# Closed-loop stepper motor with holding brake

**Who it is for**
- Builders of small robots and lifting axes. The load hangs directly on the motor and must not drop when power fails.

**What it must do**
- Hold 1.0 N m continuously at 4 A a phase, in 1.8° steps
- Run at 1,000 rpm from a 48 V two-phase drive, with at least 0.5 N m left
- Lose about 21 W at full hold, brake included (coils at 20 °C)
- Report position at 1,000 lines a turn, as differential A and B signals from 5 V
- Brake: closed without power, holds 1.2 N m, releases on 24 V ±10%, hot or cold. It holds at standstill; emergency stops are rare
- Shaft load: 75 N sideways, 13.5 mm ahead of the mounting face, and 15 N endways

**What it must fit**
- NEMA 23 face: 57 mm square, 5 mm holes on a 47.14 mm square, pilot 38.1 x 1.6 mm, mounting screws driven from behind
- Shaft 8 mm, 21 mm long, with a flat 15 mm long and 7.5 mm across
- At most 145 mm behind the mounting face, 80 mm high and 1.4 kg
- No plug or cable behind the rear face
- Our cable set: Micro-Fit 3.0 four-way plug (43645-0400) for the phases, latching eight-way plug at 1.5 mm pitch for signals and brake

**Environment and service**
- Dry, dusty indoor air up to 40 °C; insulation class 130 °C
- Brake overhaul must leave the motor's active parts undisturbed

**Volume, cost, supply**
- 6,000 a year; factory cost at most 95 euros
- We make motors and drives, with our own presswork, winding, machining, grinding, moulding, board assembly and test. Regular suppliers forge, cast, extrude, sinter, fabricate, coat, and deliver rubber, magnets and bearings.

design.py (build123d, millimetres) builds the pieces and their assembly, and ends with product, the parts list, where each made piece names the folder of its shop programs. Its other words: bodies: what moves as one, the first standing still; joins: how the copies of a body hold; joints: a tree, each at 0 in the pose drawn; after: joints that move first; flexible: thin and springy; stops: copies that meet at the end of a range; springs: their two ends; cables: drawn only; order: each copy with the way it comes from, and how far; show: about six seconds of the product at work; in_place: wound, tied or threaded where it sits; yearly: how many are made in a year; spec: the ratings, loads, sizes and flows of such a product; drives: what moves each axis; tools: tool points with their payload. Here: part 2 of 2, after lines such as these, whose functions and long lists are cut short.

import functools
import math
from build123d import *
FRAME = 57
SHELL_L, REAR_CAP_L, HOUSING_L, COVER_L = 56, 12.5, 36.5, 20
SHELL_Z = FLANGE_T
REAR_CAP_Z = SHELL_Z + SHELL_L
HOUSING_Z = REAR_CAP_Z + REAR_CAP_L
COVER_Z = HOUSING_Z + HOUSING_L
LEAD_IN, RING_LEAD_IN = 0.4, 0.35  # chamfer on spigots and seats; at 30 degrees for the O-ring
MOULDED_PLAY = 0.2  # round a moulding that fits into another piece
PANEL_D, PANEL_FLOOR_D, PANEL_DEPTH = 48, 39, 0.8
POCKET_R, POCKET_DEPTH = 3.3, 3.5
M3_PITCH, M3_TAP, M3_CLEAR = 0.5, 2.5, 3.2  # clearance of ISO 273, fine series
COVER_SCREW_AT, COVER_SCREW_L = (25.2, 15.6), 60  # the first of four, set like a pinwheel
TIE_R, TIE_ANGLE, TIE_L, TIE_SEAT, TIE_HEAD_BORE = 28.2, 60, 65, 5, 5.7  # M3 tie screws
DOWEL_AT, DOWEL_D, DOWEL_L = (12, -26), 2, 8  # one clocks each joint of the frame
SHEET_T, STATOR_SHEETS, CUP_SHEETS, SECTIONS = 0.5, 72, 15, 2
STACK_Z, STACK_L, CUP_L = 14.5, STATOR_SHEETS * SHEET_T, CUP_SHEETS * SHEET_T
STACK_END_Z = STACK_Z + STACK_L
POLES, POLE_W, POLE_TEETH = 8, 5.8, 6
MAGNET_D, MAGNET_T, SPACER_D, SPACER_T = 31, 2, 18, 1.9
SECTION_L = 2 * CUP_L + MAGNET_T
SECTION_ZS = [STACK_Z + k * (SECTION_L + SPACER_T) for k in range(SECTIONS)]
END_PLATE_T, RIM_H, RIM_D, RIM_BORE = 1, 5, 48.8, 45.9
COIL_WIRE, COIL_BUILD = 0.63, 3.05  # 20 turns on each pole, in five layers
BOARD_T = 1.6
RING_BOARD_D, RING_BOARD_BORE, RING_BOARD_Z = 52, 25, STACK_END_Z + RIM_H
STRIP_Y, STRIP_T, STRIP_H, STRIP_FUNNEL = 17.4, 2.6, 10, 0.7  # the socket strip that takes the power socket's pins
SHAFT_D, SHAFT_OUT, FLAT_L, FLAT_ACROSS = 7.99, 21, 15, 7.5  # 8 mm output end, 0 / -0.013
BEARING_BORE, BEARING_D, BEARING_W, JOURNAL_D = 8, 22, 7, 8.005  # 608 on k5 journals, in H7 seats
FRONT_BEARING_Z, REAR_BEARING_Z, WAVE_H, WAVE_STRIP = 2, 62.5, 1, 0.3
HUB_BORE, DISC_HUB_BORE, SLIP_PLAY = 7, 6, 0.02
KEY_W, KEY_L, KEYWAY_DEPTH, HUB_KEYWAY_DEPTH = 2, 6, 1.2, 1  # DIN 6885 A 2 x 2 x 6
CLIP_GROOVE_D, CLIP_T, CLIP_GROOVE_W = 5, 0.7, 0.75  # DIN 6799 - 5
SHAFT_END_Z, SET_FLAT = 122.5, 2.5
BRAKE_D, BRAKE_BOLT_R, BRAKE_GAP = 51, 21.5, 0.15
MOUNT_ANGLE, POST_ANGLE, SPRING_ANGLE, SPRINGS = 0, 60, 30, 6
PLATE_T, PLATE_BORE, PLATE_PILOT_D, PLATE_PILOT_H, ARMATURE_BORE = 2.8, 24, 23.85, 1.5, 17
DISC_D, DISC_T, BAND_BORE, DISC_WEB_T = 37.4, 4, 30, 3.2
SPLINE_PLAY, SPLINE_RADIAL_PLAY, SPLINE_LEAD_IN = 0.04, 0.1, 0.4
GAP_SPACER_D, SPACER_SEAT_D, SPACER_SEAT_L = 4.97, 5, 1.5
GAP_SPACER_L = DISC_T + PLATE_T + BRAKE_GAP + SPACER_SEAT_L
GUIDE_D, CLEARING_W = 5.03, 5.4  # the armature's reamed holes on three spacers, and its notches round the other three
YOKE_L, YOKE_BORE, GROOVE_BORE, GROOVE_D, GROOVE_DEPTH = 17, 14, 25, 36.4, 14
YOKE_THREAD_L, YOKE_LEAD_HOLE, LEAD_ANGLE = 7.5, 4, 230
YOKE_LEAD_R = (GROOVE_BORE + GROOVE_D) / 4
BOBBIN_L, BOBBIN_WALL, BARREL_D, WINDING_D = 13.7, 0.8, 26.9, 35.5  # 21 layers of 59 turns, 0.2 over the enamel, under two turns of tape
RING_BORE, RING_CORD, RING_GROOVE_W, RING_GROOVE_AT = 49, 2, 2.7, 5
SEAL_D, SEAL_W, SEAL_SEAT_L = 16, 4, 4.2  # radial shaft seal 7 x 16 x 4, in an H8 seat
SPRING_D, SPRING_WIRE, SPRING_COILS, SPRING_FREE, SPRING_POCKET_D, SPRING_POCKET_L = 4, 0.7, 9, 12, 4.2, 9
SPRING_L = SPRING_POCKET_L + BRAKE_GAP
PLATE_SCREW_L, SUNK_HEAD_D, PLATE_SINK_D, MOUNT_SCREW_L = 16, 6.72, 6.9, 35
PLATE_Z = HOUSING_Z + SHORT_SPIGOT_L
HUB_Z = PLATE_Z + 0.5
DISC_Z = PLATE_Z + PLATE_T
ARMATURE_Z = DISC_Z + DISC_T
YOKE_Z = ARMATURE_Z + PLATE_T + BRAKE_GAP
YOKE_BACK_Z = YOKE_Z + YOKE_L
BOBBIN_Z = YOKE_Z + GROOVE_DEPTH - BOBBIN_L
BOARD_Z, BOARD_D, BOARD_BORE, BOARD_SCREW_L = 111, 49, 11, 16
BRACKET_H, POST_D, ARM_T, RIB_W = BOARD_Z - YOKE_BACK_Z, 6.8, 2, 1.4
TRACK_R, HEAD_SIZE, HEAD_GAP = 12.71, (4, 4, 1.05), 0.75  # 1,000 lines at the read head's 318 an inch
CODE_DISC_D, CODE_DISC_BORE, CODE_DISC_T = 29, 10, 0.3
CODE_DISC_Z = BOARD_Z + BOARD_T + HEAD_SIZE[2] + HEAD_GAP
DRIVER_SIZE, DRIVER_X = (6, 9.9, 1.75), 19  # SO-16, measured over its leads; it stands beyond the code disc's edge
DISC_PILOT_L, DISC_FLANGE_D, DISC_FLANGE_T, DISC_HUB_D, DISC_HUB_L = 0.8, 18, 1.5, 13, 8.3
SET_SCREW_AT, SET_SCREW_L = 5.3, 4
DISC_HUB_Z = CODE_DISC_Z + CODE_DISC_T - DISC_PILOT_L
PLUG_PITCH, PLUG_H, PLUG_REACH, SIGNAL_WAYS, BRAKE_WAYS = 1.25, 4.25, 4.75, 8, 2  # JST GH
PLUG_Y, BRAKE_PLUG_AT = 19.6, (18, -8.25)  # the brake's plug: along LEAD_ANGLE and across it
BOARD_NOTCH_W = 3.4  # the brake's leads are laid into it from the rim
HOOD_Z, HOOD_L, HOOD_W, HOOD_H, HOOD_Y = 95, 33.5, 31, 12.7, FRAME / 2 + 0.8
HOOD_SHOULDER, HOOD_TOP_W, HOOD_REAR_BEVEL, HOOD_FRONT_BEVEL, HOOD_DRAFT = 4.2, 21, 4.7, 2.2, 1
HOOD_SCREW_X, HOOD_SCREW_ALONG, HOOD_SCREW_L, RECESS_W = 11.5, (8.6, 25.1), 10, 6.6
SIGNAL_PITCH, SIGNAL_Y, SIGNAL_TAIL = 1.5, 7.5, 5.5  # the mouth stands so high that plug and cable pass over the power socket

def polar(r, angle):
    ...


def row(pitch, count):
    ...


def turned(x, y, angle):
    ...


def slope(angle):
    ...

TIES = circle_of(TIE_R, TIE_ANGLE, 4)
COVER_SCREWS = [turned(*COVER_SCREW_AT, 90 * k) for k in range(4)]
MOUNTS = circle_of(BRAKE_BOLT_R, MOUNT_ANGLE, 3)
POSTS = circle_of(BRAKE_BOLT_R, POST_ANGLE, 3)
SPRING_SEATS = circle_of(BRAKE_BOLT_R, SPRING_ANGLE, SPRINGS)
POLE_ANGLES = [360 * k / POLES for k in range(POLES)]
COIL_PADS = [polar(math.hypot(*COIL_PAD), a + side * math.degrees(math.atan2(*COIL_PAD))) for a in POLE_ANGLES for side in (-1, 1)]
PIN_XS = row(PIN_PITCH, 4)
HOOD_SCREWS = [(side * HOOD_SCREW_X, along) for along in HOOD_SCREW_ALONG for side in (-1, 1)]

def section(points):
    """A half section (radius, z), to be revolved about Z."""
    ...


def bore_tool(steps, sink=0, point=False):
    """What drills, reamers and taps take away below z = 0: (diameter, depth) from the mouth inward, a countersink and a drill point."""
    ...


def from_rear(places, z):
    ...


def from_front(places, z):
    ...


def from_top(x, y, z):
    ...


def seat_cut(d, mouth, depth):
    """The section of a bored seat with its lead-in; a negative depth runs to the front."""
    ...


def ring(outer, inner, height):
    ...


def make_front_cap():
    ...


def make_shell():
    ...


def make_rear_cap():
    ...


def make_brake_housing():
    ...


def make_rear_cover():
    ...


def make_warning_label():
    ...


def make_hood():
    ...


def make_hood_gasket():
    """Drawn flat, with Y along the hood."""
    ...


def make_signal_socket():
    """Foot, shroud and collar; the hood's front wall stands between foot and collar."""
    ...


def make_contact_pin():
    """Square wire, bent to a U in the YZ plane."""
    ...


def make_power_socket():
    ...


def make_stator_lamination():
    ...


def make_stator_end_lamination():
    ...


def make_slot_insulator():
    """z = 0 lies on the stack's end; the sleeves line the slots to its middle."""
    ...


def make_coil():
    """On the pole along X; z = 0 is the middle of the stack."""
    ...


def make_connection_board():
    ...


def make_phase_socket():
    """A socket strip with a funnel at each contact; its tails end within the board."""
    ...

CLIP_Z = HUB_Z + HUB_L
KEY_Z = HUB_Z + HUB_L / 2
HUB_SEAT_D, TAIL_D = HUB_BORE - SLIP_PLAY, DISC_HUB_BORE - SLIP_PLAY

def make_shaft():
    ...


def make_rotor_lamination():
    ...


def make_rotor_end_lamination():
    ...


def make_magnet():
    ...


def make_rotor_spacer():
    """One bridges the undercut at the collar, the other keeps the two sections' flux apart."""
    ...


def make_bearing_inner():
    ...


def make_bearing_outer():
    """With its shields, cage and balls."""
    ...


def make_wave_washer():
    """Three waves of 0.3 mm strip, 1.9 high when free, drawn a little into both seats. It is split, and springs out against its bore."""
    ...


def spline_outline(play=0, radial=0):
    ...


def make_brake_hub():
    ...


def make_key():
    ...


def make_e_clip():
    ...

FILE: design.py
def friction_disc(skim=0, broach=0):
    """One pressing of friction compound, with a raised rubbing band on each side; skim and broach are its stock."""
    web, band, rim = (DISC_T - DISC_WEB_T) / 2, BAND_BORE / 2, DISC_D / 2
    lean = skim / web
    with BuildPart() as part:
        revolve(section([(0, web), (band - 1, web), (band + lean, -skim), (rim, -skim), (rim, DISC_T + skim), (band + lean, DISC_T + skim), (band - 1, DISC_T - web), (0, DISC_T - web)]), Axis.Z)
        extrude(spline_outline(SPLINE_PLAY - 2 * broach, SPLINE_RADIAL_PLAY - broach), amount=DISC_T, mode=Mode.SUBTRACT)
        # Lead-ins of the spline
        for face, way in ((web, 1), (DISC_T - web, -1)):
            loft([Pos(0, 0, face + way * (SPLINE_LEAD_IN - out)) * spline_outline(SPLINE_PLAY + 2 * out, SPLINE_RADIAL_PLAY + out) for out in (-broach, SPLINE_LEAD_IN)], mode=Mode.SUBTRACT)
    return part.part


def make_friction_disc():
    return friction_disc()


def make_counter_plate():
    with BuildPart() as part:
        add(ring(BRAKE_D, PLATE_BORE, PLATE_T))
        with Locations(*from_front(POSTS, 0)):
            add(bore_tool([(M3_CLEAR, PLATE_T + 1)], sink=PLATE_SINK_D), mode=Mode.SUBTRACT)
        with Locations(*from_front(MOUNTS, 0)):
            add(bore_tool([(M3_CLEAR, PLATE_T + 1)]), mode=Mode.SUBTRACT)
    return part.part


def armature_rim():
    with BuildSketch() as sketch:
        Circle(BRAKE_D / 2)
        with PolarLocations(BRAKE_BOLT_R + 3, len(MOUNTS), MOUNT_ANGLE):
            SlotCenterToCenter(6, CLEARING_W, mode=Mode.SUBTRACT)
    return sketch.sketch


def make_armature():
    """Its three reamed holes slide on the gap spacers and take the torque."""
    with BuildPart() as part:
        with BuildSketch():
            add(armature_rim())
            Circle(ARMATURE_BORE / 2, mode=Mode.SUBTRACT)
        extrude(amount=PLATE_T)
        with Locations(*from_rear(POSTS, PLATE_T)):
            add(bore_tool([(GUIDE_D, PLATE_T + 1)], sink=GUIDE_D + 2 * LEAD_IN), mode=Mode.SUBTRACT)
    return part.part


def make_gap_spacer():
    return ring(GAP_SPACER_D, M3_CLEAR, GAP_SPACER_L)


def make_brake_yoke():
    with BuildPart() as part:
        add(ring(BRAKE_D, YOKE_BORE, YOKE_L))
        add(ring(GROOVE_D, GROOVE_BORE, GROOVE_DEPTH), mode=Mode.SUBTRACT)
        with Locations((0, 0, RING_GROOVE_AT)):
            add(ring(BRAKE_D + 1, RING_BORE, RING_GROOVE_W), mode=Mode.SUBTRACT)
        revolve(seat_cut(SEAL_D, 0, SEAL_SEAT_L), Axis.Z, mode=Mode.SUBTRACT)
        with Locations(*from_front(SPRING_SEATS, 0)):
            add(bore_tool([(SPRING_POCKET_D, SPRING_POCKET_L)], sink=SPRING_POCKET_D + 0.6), mode=Mode.SUBTRACT)
        with Locations(*from_front(POSTS + MOUNTS, 0)):
            add(bore_tool([(SPACER_SEAT_D, SPACER_SEAT_L)], sink=SPACER_SEAT_D + 0.5), mode=Mode.SUBTRACT)
        with Locations(*from_front(POSTS, 0), *from_rear(POSTS, YOKE_L)):
            add(bore_tool([(3, YOKE_THREAD_L), (M3_TAP, YOKE_L / 2 + 1)], sink=3.4), mode=Mode.SUBTRACT)
        with Locations(*from_rear(MOUNTS, YOKE_L)):
            add(bore_tool([(M3_CLEAR, YOKE_L + 1)]), mode=Mode.SUBTRACT)
        with Locations(*from_rear([polar(YOKE_LEAD_R, LEAD_ANGLE)], YOKE_L)):
            add(bore_tool([(YOKE_LEAD_HOLE, YOKE_L - GROOVE_DEPTH + 1)]), mode=Mode.SUBTRACT)
    return part.part


FLANGE_ROOT = BOBBIN_WALL + 0.1  # the bobbin's flanges thin toward their rims


def make_brake_bobbin():
    """Lines the yoke's groove; its spout, on X, lines the hole for the leads and clocks it."""
    bore, barrel, rim, spout = (GROOVE_BORE + MOULDED_PLAY / 2) / 2, BARREL_D / 2, (GROOVE_D - MOULDED_PLAY) / 2, (YOKE_LEAD_HOLE - MOULDED_PLAY) / 2
    with BuildPart() as part:
        revolve(section([(bore + BOBBIN_L * slope(0.5), 0), (rim, 0), (rim, BOBBIN_WALL), (barrel, FLANGE_ROOT), (barrel, BOBBIN_L - FLANGE_ROOT),
                         (rim, BOBBIN_L - BOBBIN_WALL), (rim, BOBBIN_L), (bore, BOBBIN_L)]), Axis.Z)
        with BuildSketch(Plane.XY.offset(BOBBIN_L)):
            with Locations((YOKE_LEAD_R, 0)):
                Circle(spout)
        extrude(amount=YOKE_L - GROOVE_DEPTH, taper=1)
        with BuildSketch(Plane.XY.offset(BOBBIN_L - FLANGE_ROOT)):
            with Locations((YOKE_LEAD_R, 0)):
                Circle(spout - FLANGE_ROOT)
        extrude(amount=FLANGE_ROOT + YOKE_L - GROOVE_DEPTH, taper=-0.5, mode=Mode.SUBTRACT)
    return part.part


def make_brake_coil():
    return ring(WINDING_D, BARREL_D, BOBBIN_L - 2 * FLANGE_ROOT)


def make_o_ring():
    with BuildPart() as part:
        Torus((RING_BORE + RING_CORD) / 2, RING_CORD / 2)
    return part.part


def make_shaft_seal():
    """Its lip faces the brake, and is drawn a little into the shaft."""
    rim, lip = SEAL_D / 2, HUB_SEAT_D / 2 - 0.1
    with BuildPart() as part:
        revolve(section([(rim, 0), (rim, SEAL_W - 0.3), (rim - 0.3, SEAL_W), (lip + 1, SEAL_W), (lip + 0.7, 2.6), (lip, 1), (lip + 0.5, 0.4), (lip + 1.5, 0.4),
                         (lip + 1.7, SEAL_W - 1.2), (rim - 1.2, SEAL_W - 1.2), (rim - 1.2, 0)]), Axis.Z)
    return part.part


def make_brake_spring():
    return ring(SPRING_D, SPRING_D - 2 * SPRING_WIRE, SPRING_L)


# ---------------------------------------------------------------- Encoder
def make_encoder_bracket():
    """Pilots in the yoke's bore and in the board's bore bring the read head near its track; it is trimmed in their play before the screws are tightened."""
    yoke, board = (YOKE_BORE - MOULDED_PLAY) / 2, (BOARD_BORE - MOULDED_PLAY) / 2
    with BuildPart() as part:
        with BuildSketch():
            with PolarLocations(BRAKE_BOLT_R / 2 + 2, 3, POST_ANGLE):
                Rectangle(BRAKE_BOLT_R - 4, POST_D - 1.4)
        extrude(amount=ARM_T, taper=1)
        with BuildSketch():
            with PolarLocations(BRAKE_BOLT_R / 2 + 2, 3, POST_ANGLE):
                Rectangle(BRAKE_BOLT_R - 4, RIB_W)
        extrude(amount=BRACKET_H - 2, taper=1)
        with BuildSketch():
            with Locations(*POSTS):
                Circle(POST_D / 2)
        extrude(amount=BRACKET_H, taper=1)
        revolve(section([(0, -1.5), (yoke - 0.3, -1.5), (yoke, -1.2), (yoke, 0), (yoke + 0.7, 0), (yoke + 0.4, BRACKET_H),
                         (board, BRACKET_H), (board, BRACKET_H + 0.9), (board - 0.3, BRACKET_H + 1.2), (0, BRACKET_H + 1.2)]), Axis.Z)
        revolve(section([(0, -1.5), (5.4, -1.5), (5.2, BRACKET_H - 1.5), (4, BRACKET_H - 1.5), (3.95, BRACKET_H + 1.2), (0, BRACKET_H + 1.2)]), Axis.Z, mode=Mode.SUBTRACT)
        with BuildSketch(Plane.XY.offset(BRACKET_H)):
            with Locations(*POSTS):
                Circle(M3_CLEAR / 2)
        extrude(amount=-BRACKET_H, taper=-0.75, mode=Mode.SUBTRACT)
    return part.part


def make_encoder_board():
    with BuildPart() as part:
        add(ring(BOARD_D, BOARD_BORE, BOARD_T))
        with Locations(*from_rear(POSTS, BOARD_T)):
            Hole(M3_CLEAR / 2)
        with BuildSketch():
            with PolarLocations(BRAKE_PLUG_AT[0] + 5, 1, LEAD_ANGLE):
                SlotCenterToCenter(10, BOARD_NOTCH_W)
        extrude(amount=BOARD_T, mode=Mode.SUBTRACT)
    return part.part


def make_read_head():
    with BuildPart() as part:
        Box(*HEAD_SIZE, align=(Align.CENTER, Align.CENTER, Align.MIN))
    return part.part


def make_line_driver():
    with BuildPart() as part:
        Box(*DRIVER_SIZE, align=(Align.CENTER, Align.CENTER, Align.MIN))
    return part.part


def board_plug(ways):
    """JST GH: the side-entry header with its keyed, latching plug in it; the leads leave along Y."""
    span = (ways - 1) * PLUG_PITCH
    with BuildPart() as part:
        with Locations((0, -1.6)):
            Box(span + 4.5, 4.05, PLUG_H, align=(Align.CENTER, Align.MIN, Align.MIN))
        with Locations((0, PLUG_REACH, 0.3)):
            Box(span + 2.5, 3, PLUG_H - 0.5, align=(Align.CENTER, Align.MAX, Align.MIN))
    return part.part


def make_encoder_plug():
    return board_plug(SIGNAL_WAYS)


def make_brake_plug():
    return board_plug(BRAKE_WAYS)


def make_code_disc():
    return ring(CODE_DISC_D, CODE_DISC_BORE, CODE_DISC_T)


DISC_PILOT_D = CODE_DISC_BORE - 0.03


def make_disc_hub():
    bore, pilot, flange, body, back = DISC_HUB_BORE / 2, DISC_PILOT_D / 2, DISC_FLANGE_D / 2, DISC_HUB_D / 2, DISC_PILOT_L + DISC_FLANGE_T
    with BuildPart() as part:
        revolve(section([(bore, 0.2), (bore + 0.2, 0), (pilot - 0.3, 0), (pilot, 0.3), (pilot, DISC_PILOT_L), (flange, DISC_PILOT_L), (flange, back),
                         (body, back), (body, DISC_HUB_L - 0.3), (body - 0.3, DISC_HUB_L), (bore, DISC_HUB_L)]), Axis.Z)
        with Locations(from_top(0, body, SET_SCREW_AT)):
            add(bore_tool([(3, body)]), mode=Mode.SUBTRACT)
    return part.part


# ---------------------------------------------------------------- Screws and pins
def screw(d, length, head, key, depth):
    """A screw from its head's half section, with a hexagon socket."""
    top = max(p[1] for p in head)
    with BuildPart() as part:
        revolve(section([(0, -length), (0.38 * d, -length), (d / 2, 0.12 * d - length), *head, (0, top)]), Axis.Z)
        with BuildSketch(Plane.XY.offset(top)):
            RegularPolygon(key / 2, 6, major_radius=False)
        extrude(amount=-depth, mode=Mode.SUBTRACT)
    return part.part


def make_m3_screw(length):
    return screw(3, length, [(1.5, 0), (2.75, 0), (2.75, 2.7), (2.5, 3)], 2.5, 1.65)


def make_plate_screw():
    return screw(3, PLATE_SCREW_L, [(1.5, 1.5 - SUNK_HEAD_D / 2), (SUNK_HEAD_D / 2, 0)], 2, 1.32)


def make_set_screw():
    return screw(3, SET_SCREW_L, [(1.5, 0)], 1.5, 1.56)


def make_dowel():
    with BuildPart() as part:
        Cylinder(DOWEL_D / 2, DOWEL_L, align=(Align.CENTER, Align.CENTER, Align.MIN))
        chamfer(part.edges().filter_by(GeomType.CIRCLE), 0.2)
    return part.part


# ---------------------------------------------------------------- Assembly
MOTOR = Pos(0, 0, FRAME / 2) * Rot(90, 0, 0)


def at(z, x=0, y=0):
    return MOTOR * Pos(x, y, z)


if __name__ == "__main__":
    stator_sheet, rotor_sheet, insulator, coil = make_stator_lamination(), make_rotor_lamination(), make_slot_insulator(), make_coil()
    rotor_end_sheet, magnet, rotor_spacer = make_rotor_end_lamination(), make_magnet(), make_rotor_spacer()
    inner, outer, spacer, spring = make_bearing_inner(), make_bearing_outer(), make_gap_spacer(), make_brake_spring()
    tie_screw, cover_screw, mount_screw, hood_screw = (make_m3_screw(length) for length in (TIE_L, COVER_SCREW_L, MOUNT_SCREW_L, HOOD_SCREW_L))
    plate_screw, board_screw, dowel, pin = make_plate_screw(), make_m3_screw(BOARD_SCREW_L), make_dowel(), make_contact_pin()
    over = Rot(0, 180, 0)
    cups = [place for z in SECTION_ZS for place in (at(z), at(z + SECTION_L) * over)]
    assembly = Compound(children=[
        at(0) * make_front_cap(),  # Front cap-1
        at(SHELL_Z) * make_shell(),  # Shell-1
        at(REAR_CAP_Z) * make_rear_cap(),  # Rear cap-1
        at(HOUSING_Z) * make_brake_housing(),  # Brake housing-1
        at(COVER_Z) * make_rear_cover(),  # Rear cover-1
        at(COVER_Z + COVER_L - PANEL_DEPTH) * make_warning_label(),  # Warning label-1
        *[at(z - DOWEL_L / 2, *DOWEL_AT) * dowel for z in (SHELL_Z, REAR_CAP_Z, HOUSING_Z, COVER_Z)],  # Dowel
        *[at(REAR_CAP_Z + TIE_SEAT, *p) * tie_screw for p in TIES],  # Tie screw
        *[at(COVER_Z + COVER_L - POCKET_DEPTH, *p) * cover_screw for p in COVER_SCREWS],  # Cover screw
        *[at(STACK_Z + k * SHEET_T) * stator_sheet for k in range(STATOR_SHEETS - 1)],  # Stator lamination
        at(STACK_END_Z - SHEET_T) * make_stator_end_lamination(),  # Stator end lamination-1
        at(STACK_Z) * over * insulator,  # Slot insulator-1
        at(STACK_END_Z) * insulator,  # Slot insulator-2
        *[at(STACK_Z + STACK_L / 2) * Rot(0, 0, angle) * coil for angle in POLE_ANGLES],  # Stator coil
        at(RING_BOARD_Z) * make_connection_board(),  # Connection board-1
        at(RING_BOARD_Z + BOARD_T, 0, STRIP_Y) * make_phase_socket(),  # Phase socket-1
        at(0) * make_shaft(),  # Shaft-1
        *[cup * Pos(0, 0, k * SHEET_T) * rotor_sheet for cup in cups for k in range(CUP_SHEETS - 1)],  # Rotor lamination
        *[cup * Pos(0, 0, CUP_L - SHEET_T) * rotor_end_sheet for cup in cups],  # Rotor end lamination
        *[at(z + CUP_L) * magnet for z in SECTION_ZS],  # Rotor magnet
        *[at(z - SPACER_T) * rotor_spacer for z in SECTION_ZS],  # Rotor spacer
        *[at(z) * inner for z in (FRONT_BEARING_Z, REAR_BEARING_Z)],  # Bearing inner ring
        *[at(z) * outer for z in (FRONT_BEARING_Z, REAR_BEARING_Z)],  # Bearing outer ring
        at(REAR_BEARING_Z + BEARING_W) * make_wave_washer(),  # Wave washer-1
        at(KEY_Z, 0, HUB_BORE / 2 - KEYWAY_DEPTH) * make_key(),  # Key-1
        at(HUB_Z) * make_brake_hub(),  # Brake hub-1
        at(CLIP_Z + CLIP_GROOVE_W - CLIP_T) * make_e_clip(),  # E-clip-1
        at(PLATE_Z) * make_counter_plate(),  # Counter plate-1
        at(DISC_Z) * make_friction_disc(),  # Friction disc-1
        at(ARMATURE_Z) * make_armature(),  # Armature-1
        *[at(PLATE_Z + PLATE_T, *p) * spacer for p in POSTS + MOUNTS],  # Gap spacer
        *[at(PLATE_Z + (PLATE_SINK_D - SUNK_HEAD_D) / 2, *p) * over * plate_screw for p in POSTS],  # Plate screw
        at(YOKE_Z) * make_brake_yoke(),  # Brake yoke-1
        at(BOBBIN_Z) * Rot(0, 0, LEAD_ANGLE) * make_brake_bobbin(),  # Brake bobbin-1
        at(BOBBIN_Z + FLANGE_ROOT) * make_brake_coil(),  # Brake coil-1
        at(YOKE_Z + RING_GROOVE_AT + RING_GROOVE_W / 2) * make_o_ring(),  # O-ring-1
        at(YOKE_Z + SEAL_SEAT_L - SEAL_W) * make_shaft_seal(),  # Shaft seal-1
        *[at(ARMATURE_Z + PLATE_T, *p) * spring for p in SPRING_SEATS],  # Brake spring
        *[at(YOKE_BACK_Z, *p) * mount_screw for p in MOUNTS],  # Brake screw
        at(YOKE_BACK_Z) * make_encoder_bracket(),  # Encoder bracket-1
        at(BOARD_Z) * make_encoder_board(),  # Encoder board-1
        at(BOARD_Z + BOARD_T, 0, -TRACK_R) * make_read_head(),  # Read head-1
        at(BOARD_Z + BOARD_T, DRIVER_X) * make_line_driver(),  # Line driver-1
        at(BOARD_Z + BOARD_T, 0, PLUG_Y) * make_encoder_plug(),  # Encoder plug-1
        at(BOARD_Z + BOARD_T) * Rot(0, 0, LEAD_ANGLE) * Pos(*BRAKE_PLUG_AT) * make_brake_plug(),  # Brake plug-1
        *[at(BOARD_Z + BOARD_T, *p) * board_screw for p in POSTS],  # Board screw
        at(DISC_HUB_Z) * make_disc_hub(),  # Disc hub-1
        at(CODE_DISC_Z) * make_code_disc(),  # Code disc-1
        MOTOR * from_top(0, SET_FLAT + SET_SCREW_L, DISC_HUB_Z + SET_SCREW_AT) * make_set_screw(),  # Set screw-1
        at(REAR_CAP_Z) * make_power_socket(),  # Power socket-1
        *[at(REAR_CAP_Z, x) * pin for x in PIN_XS],  # Contact pin
        at(HOOD_Z, 0, HOOD_Y) * Rot(90, 0, 0) * make_hood_gasket(),  # Hood gasket-1
        at(HOOD_Z, 0, HOOD_Y) * make_signal_socket(),  # Signal socket-1
        at(HOOD_Z, 0, HOOD_Y) * make_hood(),  # Hood-1
        *[MOTOR * from_top(x, HOOD_Y + HOOD_SHOULDER, HOOD_Z + along) * hood_screw for x, along in HOOD_SCREWS],  # Hood screw
    ])


# ---------------------------------------------------------------- Product
def point(x, y, z):
    """A place in the motor's frame, in the product's."""
    return [round(x, 3), round(-z, 3), round(y + FRAME / 2, 3)]


def copies(name, count):
    return [f"{name}-{k + 1}" for k in range(count)]


def put(names, way, travel):
    return {"put": [names] if isinstance(names, str) else names, "from": way, "travel": travel}


def lead(d, colour, *through):
    return {"d": d, "finish": f"{colour} plastic", "through": [["frame", point(*p), way] for p, way in through]}


FRONT, REAR, UP = [0, 1, 0], [0, -1, 0], [0, 0, 1]
BLACK = "#2e3032 paint"
STATOR = [*copies("Stator lamination", STATOR_SHEETS - 1), "Stator end lamination-1"]
ROTOR_SHEETS = copies("Rotor lamination", 2 * SECTIONS * (CUP_SHEETS - 1))
CUPS = [[*ROTOR_SHEETS[k * (CUP_SHEETS - 1):(k + 1) * (CUP_SHEETS - 1)], end] for k, end in enumerate(copies("Rotor end lamination", 2 * SECTIONS))]
ROTOR = [sheet for cup in CUPS for sheet in cup]
COILS, MAGNETS, SPACERS, PINS = copies("Stator coil", POLES), copies("Rotor magnet", SECTIONS), copies("Rotor spacer", SECTIONS), copies("Contact pin", 4)


def stack(name, sheets, way):
    return {"group": name, "steps": [{"put": [sheets[0]]}, *(put(sheet, way, 5) for sheet in sheets[1:])]}


# Electrics. The closed-loop drive stands in its own cabinet; its stop input cuts the phases and the brake supply, and the brake closes.
#   Phases: chopped from 48 V DC, 4 A each. Drive - power socket - four 5 A contact pins - phase socket - connection board - four coils in series a phase.
#   Brake: 24 V DC, 0.29 A, from the drive's brake relay with its suppressor. Signal socket - two 28 AWG leads - encoder plug (1 A) - encoder board - brake plug - two leads - brake coil.
#   Encoder: 5 V DC, 0.1 A, from the drive. Signal socket - six 28 AWG leads (0 V, B+, B-, A-, A+, 5 V) - encoder plug - encoder board.
COIL_ENDS = [{"d": COIL_WIRE, "finish": "copper", "through": [["frame", point(*p, z), REAR] for z in (STACK_END_Z + END_PLATE_T + COIL_BUILD, RING_BOARD_Z + BOARD_T)]} for p in COIL_PADS]
LEAD_D, LEAD_BEND, LEAD_Z = 0.8, 2.5, BOARD_Z + BOARD_T + PLUG_H / 2
INTO_BRAKE_PLUG = [round(v, 3) for v in (turned(0, -1, LEAD_ANGLE)[0], 0, turned(0, -1, LEAD_ANGLE)[1])]
BRAKE_LEADS = [lead(LEAD_D, colour, *(((*polar(YOKE_LEAD_R + 0.7 * x, LEAD_ANGLE), z), REAR) for z in (BOBBIN_Z + BOBBIN_L - FLANGE_ROOT, YOKE_BACK_Z + 1)),
                    ((*polar(BRAKE_PLUG_AT[0] + x, LEAD_ANGLE), BOARD_Z), REAR), ((*polar(BRAKE_PLUG_AT[0] + x, LEAD_ANGLE), LEAD_Z - LEAD_BEND), REAR),
                    *(((*turned(BRAKE_PLUG_AT[0] + x, y, LEAD_ANGLE), LEAD_Z), INTO_BRAKE_PLUG) for y in (-LEAD_BEND, BRAKE_PLUG_AT[1] + PLUG_REACH)))
               for x, colour in zip(row(PLUG_PITCH, BRAKE_WAYS), ("grey", "brown"))]
SIGNAL_LEADS = [lead(LEAD_D, colour, ((x, PLUG_Y + PLUG_REACH, LEAD_Z), UP), ((x, HOOD_Y + SIGNAL_Y - 4, LEAD_Z), UP),
                     ((x, HOOD_Y + SIGNAL_Y, LEAD_Z - 4), FRONT), ((contact, HOOD_Y + SIGNAL_Y, HOOD_Z + SIGNAL_TAIL), FRONT))
                for x, contact, colour in zip(row(PLUG_PITCH, SIGNAL_WAYS), row(SIGNAL_PITCH, SIGNAL_WAYS), ("brown", "grey", "black", "white", "yellow", "green", "blue", "red"))]

product = {
    "name": "Closed-loop stepper motor with brake, 57 mm frame",
    "yearly": 6000,
    "pieces": {
        "Front cap": {"folder": "front_cap", "material": "aluminium A380", "finish": BLACK},
        "Shell": {"folder": "shell", "material": "aluminium 6063-T6", "finish": BLACK},
        "Rear cap": {"folder": "rear_cap", "material": "aluminium A380", "finish": BLACK},
        "Brake housing": {"folder": "brake_housing", "material": "aluminium 6063-T6", "finish": BLACK},
        "Rear cover": {"folder": "rear_cover", "material": "aluminium A380", "finish": BLACK},
        "Hood": {"folder": "hood", "material": "PA6-GF30", "finish": "#2a2c2e plastic"},
        "Hood gasket": {"folder": "hood_gasket", "material": "rubber NBR", "finish": "black rubber"},
        "Power socket": {"folder": "power_socket", "material": "PBT-GF30 V0", "finish": "#242526 plastic"},
        "Contact pin": {"folder": "contact_pin", "material": "brass C260", "finish": "tin"},
        "Stator lamination": {"folder": "stator_lamination", "material": "electrical steel M400-50A", "finish": "steel"},
        "Stator end lamination": {"folder": "stator_end_lamination", "material": "electrical steel M400-50A", "finish": "steel"},
        "Slot insulator": {"folder": "slot_insulator", "material": "PA6-GF30 V0", "finish": "white plastic"},
        "Connection board": {"folder": "connection_board", "material": "FR4", "finish": "green plastic"},
        "Shaft": {"folder": "shaft", "material": "stainless steel 303", "finish": "stainless steel"},
        "Rotor lamination": {"folder": "rotor_lamination", "material": "electrical steel M400-50A", "finish": "steel"},
        "Rotor end lamination": {"folder": "rotor_end_lamination", "material": "electrical steel M400-50A", "finish": "steel"},
        "Rotor spacer": {"folder": "rotor_spacer", "material": "aluminium 5052-H32", "finish": "aluminium"},
        "Brake hub": {"folder": "brake_hub", "material": "sintered steel", "finish": "steel"},
        "Friction disc": {"folder": "friction_disc", "material": "bakelite", "finish": "#5a4632 plastic"},  # a fibre-filled phenolic friction grade, 0.35 on steel at the least
        "Counter plate": {"folder": "counter_plate", "material": "steel DC01", "finish": "blackened steel"},
        "Armature": {"folder": "armature", "material": "steel DC01", "finish": "blackened steel"},
        "Gap spacer": {"folder": "gap_spacer", "material": "mild steel S235", "finish": "steel"},
        "Brake yoke": {"folder": "brake_yoke", "material": "sintered steel", "finish": "blackened steel"},  # soft magnetic iron powder
        "Brake bobbin": {"folder": "brake_bobbin", "material": "PBT-GF30 V0", "finish": "black plastic"},
        "Brake spring": {"folder": "brake_spring", "material": "spring steel", "finish": "steel"},
        "Encoder bracket": {"folder": "encoder_bracket", "material": "PBT-GF30", "finish": "black plastic"},
        "Encoder board": {"folder": "encoder_board", "material": "FR4", "finish": "green plastic"},
        "Disc hub": {"folder": "disc_hub", "material": "aluminium 6061-T6", "finish": "aluminium"},
        "Stator coil": {"bought": "enamelled copper winding wire 0.63 mm, 20 turns, 0.11 ohm, 4 A", "material": "copper", "finish": "copper", "grams": 5.6},
        "Rotor magnet": {"bought": "ring magnet NdFeB N38SH 31 x 10 x 2, axial", "material": "steel", "finish": "nickel", "grams": 10.1},
        "Brake coil": {"bought": "enamelled copper winding wire 0.18 mm, 1240 turns, 82 ohm, 24 V 7 W", "material": "copper", "finish": "copper", "grams": 29},
        "O-ring": {"bought": f"ORING {RING_BORE}x{RING_CORD}", "material": "rubber FKM"},
        "Shaft seal": {"bought": f"radial shaft seal {HUB_BORE} x {SEAL_D} x {SEAL_W}", "material": "rubber FKM", "finish": "black rubber", "grams": 1.5},
        "Bearing inner ring": {"bought": "BEARING 608"},
        "Bearing outer ring": {"bought": "BEARING 608"},
        "Wave washer": {"bought": "split wave spring washer that clings in a 22 mm bore, 30 N", "material": "spring steel", "finish": "blackened steel", "grams": 0.3, "flexible": True},
        "Key": {"bought": "parallel key DIN 6885 A 2 x 2 x 6", "material": "steel C45", "finish": "steel", "grams": 0.2},
        "E-clip": {"bought": f"DIN6799 {CLIP_GROOVE_D}"},
        "Code disc": {"bought": "reflective code disc, 1000 lines, 29 x 10 x 0.3", "material": "stainless steel 304", "finish": "chrome", "grams": 1.4},
        "Read head": {"bought": "reflective optical encoder sensor AEDR-9830, 5 V, 115 C", "material": "PC", "finish": "black plastic", "grams": 0.1},
        "Line driver": {"bought": "quad RS-422 line driver, SO-16, 5 V, 125 C", "material": "FR4", "finish": "black plastic", "grams": 0.2},
        "Warning label": {"bought": "hot-surface warning label ISO 7010 W017, self-adhesive, 120 C", "material": "PC", "finish": "yellow plastic", "grams": 0.1},
        # Of each JST GH pair only the header is soldered; the plug pulls out of it
        "Encoder plug": {"bought": "JST GH 8-way header with latching plug, 1 A", "material": "PA6-GF30", "finish": "white plastic", "grams": 0.5},
        "Brake plug": {"bought": "JST GH 2-way header with latching plug, 1 A", "material": "PA6-GF30", "finish": "white plastic", "grams": 0.2},
        "Signal socket": {"bought": "keyed latching panel socket, 8 ways, 1.5 mm pitch, 2 A 50 V", "material": "PBT-GF30", "finish": "#2a2c2e plastic", "grams": 1.5},
        "Phase socket": {"bought": "board socket strip, 4 ways, 3 mm pitch, for 0.6 to 0.64 mm square pins, 5 A", "material": "PBT-GF30", "finish": "black plastic", "grams": 0.6},
        "Dowel": {"bought": f"ISO2338 {DOWEL_D}x{DOWEL_L}"},
        "Tie screw": {"bought": f"ISO4762 M3x{TIE_L}"},
        "Cover screw": {"bought": f"ISO4762 M3x{COVER_SCREW_L}", "finish": "blackened steel"},
        "Hood screw": {"bought": f"ISO4762 M3x{HOOD_SCREW_L}", "finish": "blackened steel"},
        "Brake screw": {"bought": f"ISO4762 M3x{MOUNT_SCREW_L}"},
        "Plate screw": {"bought": f"ISO10642 M3x{PLATE_SCREW_L}"},
        "Board screw": {"bought": f"ISO4762 M3x{BOARD_SCREW_L}"},
        "Set screw": {"bought": f"ISO4026 M3x{SET_SCREW_L}"},
    },
    # Each bearing's balls and cage stand still with its outer ring
    "bodies": {
        "frame": ["Front cap-1"],
        "rotor": ["Shaft-1", *ROTOR, *MAGNETS, *SPACERS, *copies("Bearing inner ring", 2), "Key-1", "Brake hub-1", "E-clip-1", "Disc hub-1", "Code disc-1", "Set screw-1"],
        "armature": ["Armature-1"],
        "disc": ["Friction disc-1"],
    },
    "joins": [
        # The die locks every sheet to the next; the first and the last lock of each stack are listed
        *([sheets[k], sheets[k - 1], "press"] for sheets in (STATOR, *CUPS) for k in (1, -1)),
        *([sheet, "Shell-1", "press"] for sheet in STATOR), *([sheet, "Shaft-1", "press"] for sheet in ROTOR),
        ["Slot insulator-1", STATOR[0], "glue"], ["Slot insulator-2", STATOR[-1], "glue"],
        *([coil, "Slot insulator-2", "glue"] for coil in COILS),
        ["Connection board-1", "Slot insulator-2", "glue"], ["Phase socket-1", "Connection board-1", "solder"],
        *([MAGNETS[k // 2], cup[-1], "glue"] for k, cup in enumerate(CUPS)), *([name, CUPS[2 * k][0], "glue"] for k, name in enumerate(SPACERS)),
        *([ring_copy, "Shaft-1", "press"] for ring_copy in copies("Bearing inner ring", 2)),
        ["Bearing outer ring-1", "Front cap-1", "glue"],
        ["Dowel-1", "Front cap-1", "press"], ["Dowel-2", "Rear cap-1", "press"], ["Dowel-3", "Rear cap-1", "press"], ["Dowel-4", "Rear cover-1", "press"],
        ["Brake hub-1", "Shaft-1", "glue"], *([name, "Brake yoke-1", "glue"] for name in copies("Gap spacer", 6)), ["Shaft seal-1", "Brake yoke-1", "press"],
        ["Brake coil-1", "Brake bobbin-1", "glue"], ["Brake bobbin-1", "Brake yoke-1", "glue"],  # potted in the groove; the resin also shuts the spout
        ["Code disc-1", "Disc hub-1", "glue"], ["Warning label-1", "Rear cover-1", "glue"],
        *([name, "Encoder board-1", "solder"] for name in ("Read head-1", "Line driver-1", "Encoder plug-1", "Brake plug-1")),
        *(["Power socket-1", pin_copy, "overmould"] for pin_copy in PINS), ["Power socket-1", "Rear cap-1", "glue"],
    ],
    "joints": [
        {"name": "brake", "type": "slide", "on": "frame", "moves": "armature", "at": point(0, 0, ARMATURE_Z), "axis": REAR, "range": [0, BRAKE_GAP]},
        {"name": "shaft", "type": "hinge", "on": "frame", "moves": "rotor", "at": point(0, 0, 0), "axis": FRONT, "after": {"brake": BRAKE_GAP}},
        {"name": "disc float", "type": "slide", "on": "rotor", "moves": "disc", "at": point(0, 0, DISC_Z), "axis": REAR, "range": [0, BRAKE_GAP], "after": {"brake": BRAKE_GAP}},
    ],
    "stops": [
        {"joint": "brake", "at": 0, "between": ["Armature-1", "Friction disc-1"]},
        {"joint": "brake", "at": BRAKE_GAP, "between": ["Armature-1", "Brake yoke-1"]},
        {"joint": "disc float", "at": 0, "between": ["Friction disc-1", "Counter plate-1"]},
        {"joint": "disc float", "at": BRAKE_GAP, "between": ["Friction disc-1", "Armature-1"]},
    ],
    "springs": [{"copy": name, "from": ["frame", point(*p, YOKE_Z + SPRING_POCKET_L)], "to": ["armature", point(*p, ARMATURE_Z + PLATE_T)]}
                for name, p in zip(copies("Brake spring", SPRINGS), SPRING_SEATS)],

    # Rated is the load that it holds for good at 4 A, peak what it gives there before it slips. Its top speed needs 48 V, and about 0.7 N m is left at it
    "drives": [{"joint": "shaft", "by": [STATOR[1], ROTOR[1]], "rated": 1.0, "peak": 1.15, "speed": 6000, "brake": True}],
    "tools": [{"on": "Shaft-1", "at": point(0, 0, FLAT_L / 2 - SHAFT_OUT), "payload_kg": 7.5}],  # the 75 N that the shaft may carry across its axis
    "cables": [*COIL_ENDS, *BRAKE_LEADS, *SIGNAL_LEADS],
    "order": [
        stack("stator stack", STATOR, REAR), *(stack(f"cup {k + 1}", cup, FRONT if k % 2 else REAR) for k, cup in enumerate(CUPS)),
        {"group": "wound stack", "steps": [
            {"put": ["@stator stack"]}, put("Slot insulator-1", FRONT, 25), put("Slot insulator-2", REAR, 25), {"put": COILS, "in_place": "wound"},
            put("Connection board-1", REAR, 15), put("Phase socket-1", REAR, 5)]},
        # The hot shell takes the stack to its shoulder; when it is cold, the bore is honed true to the shell's two seats
        {"group": "stator", "steps": [{"put": ["Shell-1"]}, put("@wound stack", REAR, 60)]},
        # The pierced end of each cup faces its magnet. The teeth are ground between the shaft's centres before the bearings go on
        {"group": "rotor", "steps": [
            {"put": ["Shaft-1"]},
            *(put(name, REAR, 115) for k in range(SECTIONS) for name in (SPACERS[k], f"@cup {2 * k + 1}", MAGNETS[k], f"@cup {2 * k + 2}")),
            put(["Bearing inner ring-1", "Bearing outer ring-1"], FRONT, 35), put(["Bearing inner ring-2", "Bearing outer ring-2"], REAR, 65)]},
        {"group": "socket", "steps": [{"put": PINS}, put("Power socket-1", REAR, 15)]},
        {"group": "front cap", "steps": [{"put": ["Front cap-1"]}, put("Dowel-1", REAR, 10)]},
        {"group": "spool", "steps": [{"put": ["Brake bobbin-1"]}, {"put": ["Brake coil-1"], "in_place": "wound"}]},
        {"group": "brake", "steps": [
            {"put": ["Brake yoke-1"]}, put("@spool", FRONT, 20), put("Shaft seal-1", FRONT, 10), put("O-ring-1", FRONT, 10), put(copies("Gap spacer", 6), FRONT, 10),
            put(copies("Brake spring", SPRINGS), FRONT, 15), put("Armature-1", FRONT, 10), put("Friction disc-1", FRONT, 10), put("Counter plate-1", FRONT, 10),
            put(copies("Plate screw", 3), FRONT, 20)]},
        {"group": "board", "steps": [{"put": ["Encoder board-1"]}, put(["Read head-1", "Line driver-1", "Encoder plug-1", "Brake plug-1"], REAR, 5)]},
        {"group": "code wheel", "steps": [{"put": ["Disc hub-1"]}, put("Code disc-1", FRONT, 5)]},
        {"group": "cover", "steps": [{"put": ["Rear cover-1"]}, put("Dowel-4", FRONT, 10), put("Warning label-1", REAR, 5)]},
        # The motor is built up on the rear cap, which lies with its bearing seat upward. The dowel clocks the stator before the pins meet their socket
        {"put": ["Rear cap-1"]}, put("Dowel-3", REAR, 10), put("Dowel-2", FRONT, 10), put("@socket", FRONT, 20), put("Wave washer-1", FRONT, 15),
        put("@stator", FRONT, 20), put("@rotor", FRONT, 125), put("@front cap", FRONT, 35), put(copies("Tie screw", 4), REAR, 80),  # then it is magnetised
        # The brake goes on with 24 V on its coil: the disc floats onto the hub's bevel, and the shaft is turned until the teeth drop in
        put("Key-1", UP, 10), put("Brake hub-1", REAR, 50), put("E-clip-1", UP, 15), put("@brake", REAR, 50), put(copies("Brake screw", 3), REAR, 40),
        # The brake's leads are laid into the board's notch and plugged in before the housing goes on, the signal leads before the cover does
        put("Encoder bracket-1", REAR, 25), put("@board", REAR, 15), put(copies("Board screw", 3), REAR, 20), put("@code wheel", REAR, 10), put("Set screw-1", UP, 8),
        put("Brake housing-1", REAR, 55), put("@cover", REAR, 20), put(copies("Cover screw", 4), REAR, 65),
        put("Hood gasket-1", UP, 10), put("Signal socket-1", UP, 15), put("Hood-1", UP, 15), put(copies("Hood screw", 4), UP, 22),
    ],
    "show": [
        {"move": {"brake": BRAKE_GAP}, "seconds": 0.3}, {"move": {"disc float": BRAKE_GAP / 2}, "seconds": 0.2},
        {"move": {"shaft": 90}, "seconds": 0.7}, {"move": {"shaft": 180}, "seconds": 0.7},
        {"move": {"shaft": 900}, "seconds": 2.2, "steady": True}, {"move": {"shaft": 0}, "seconds": 1.8},
        {"move": {"disc float": 0}, "seconds": 0.1}, {"move": {"brake": 0}, "seconds": 0.3},
    ],
    # The seams are metal on metal and the output end has no seal: the motor is for dry places. 21 W is the loss in its windings and brake coil.
    "spec": {
        "grams": 1160,
        "size": [FRAME, SHAFT_OUT + COVER_Z + COVER_L, FRAME / 2 + HOOD_Y + HOOD_H],
        "mates": [["Front cap-1", "NEMA 23"]],
        "volts": 48, "watts": 21,
        "loads": [{"joint": "shaft", "newton_metres": 1.0}, {"on": "Shaft-1", "newtons": 75, "way": [0, 0, -1], "at": point(0, 0, FLAT_L / 2 - SHAFT_OUT)}],
    },
}
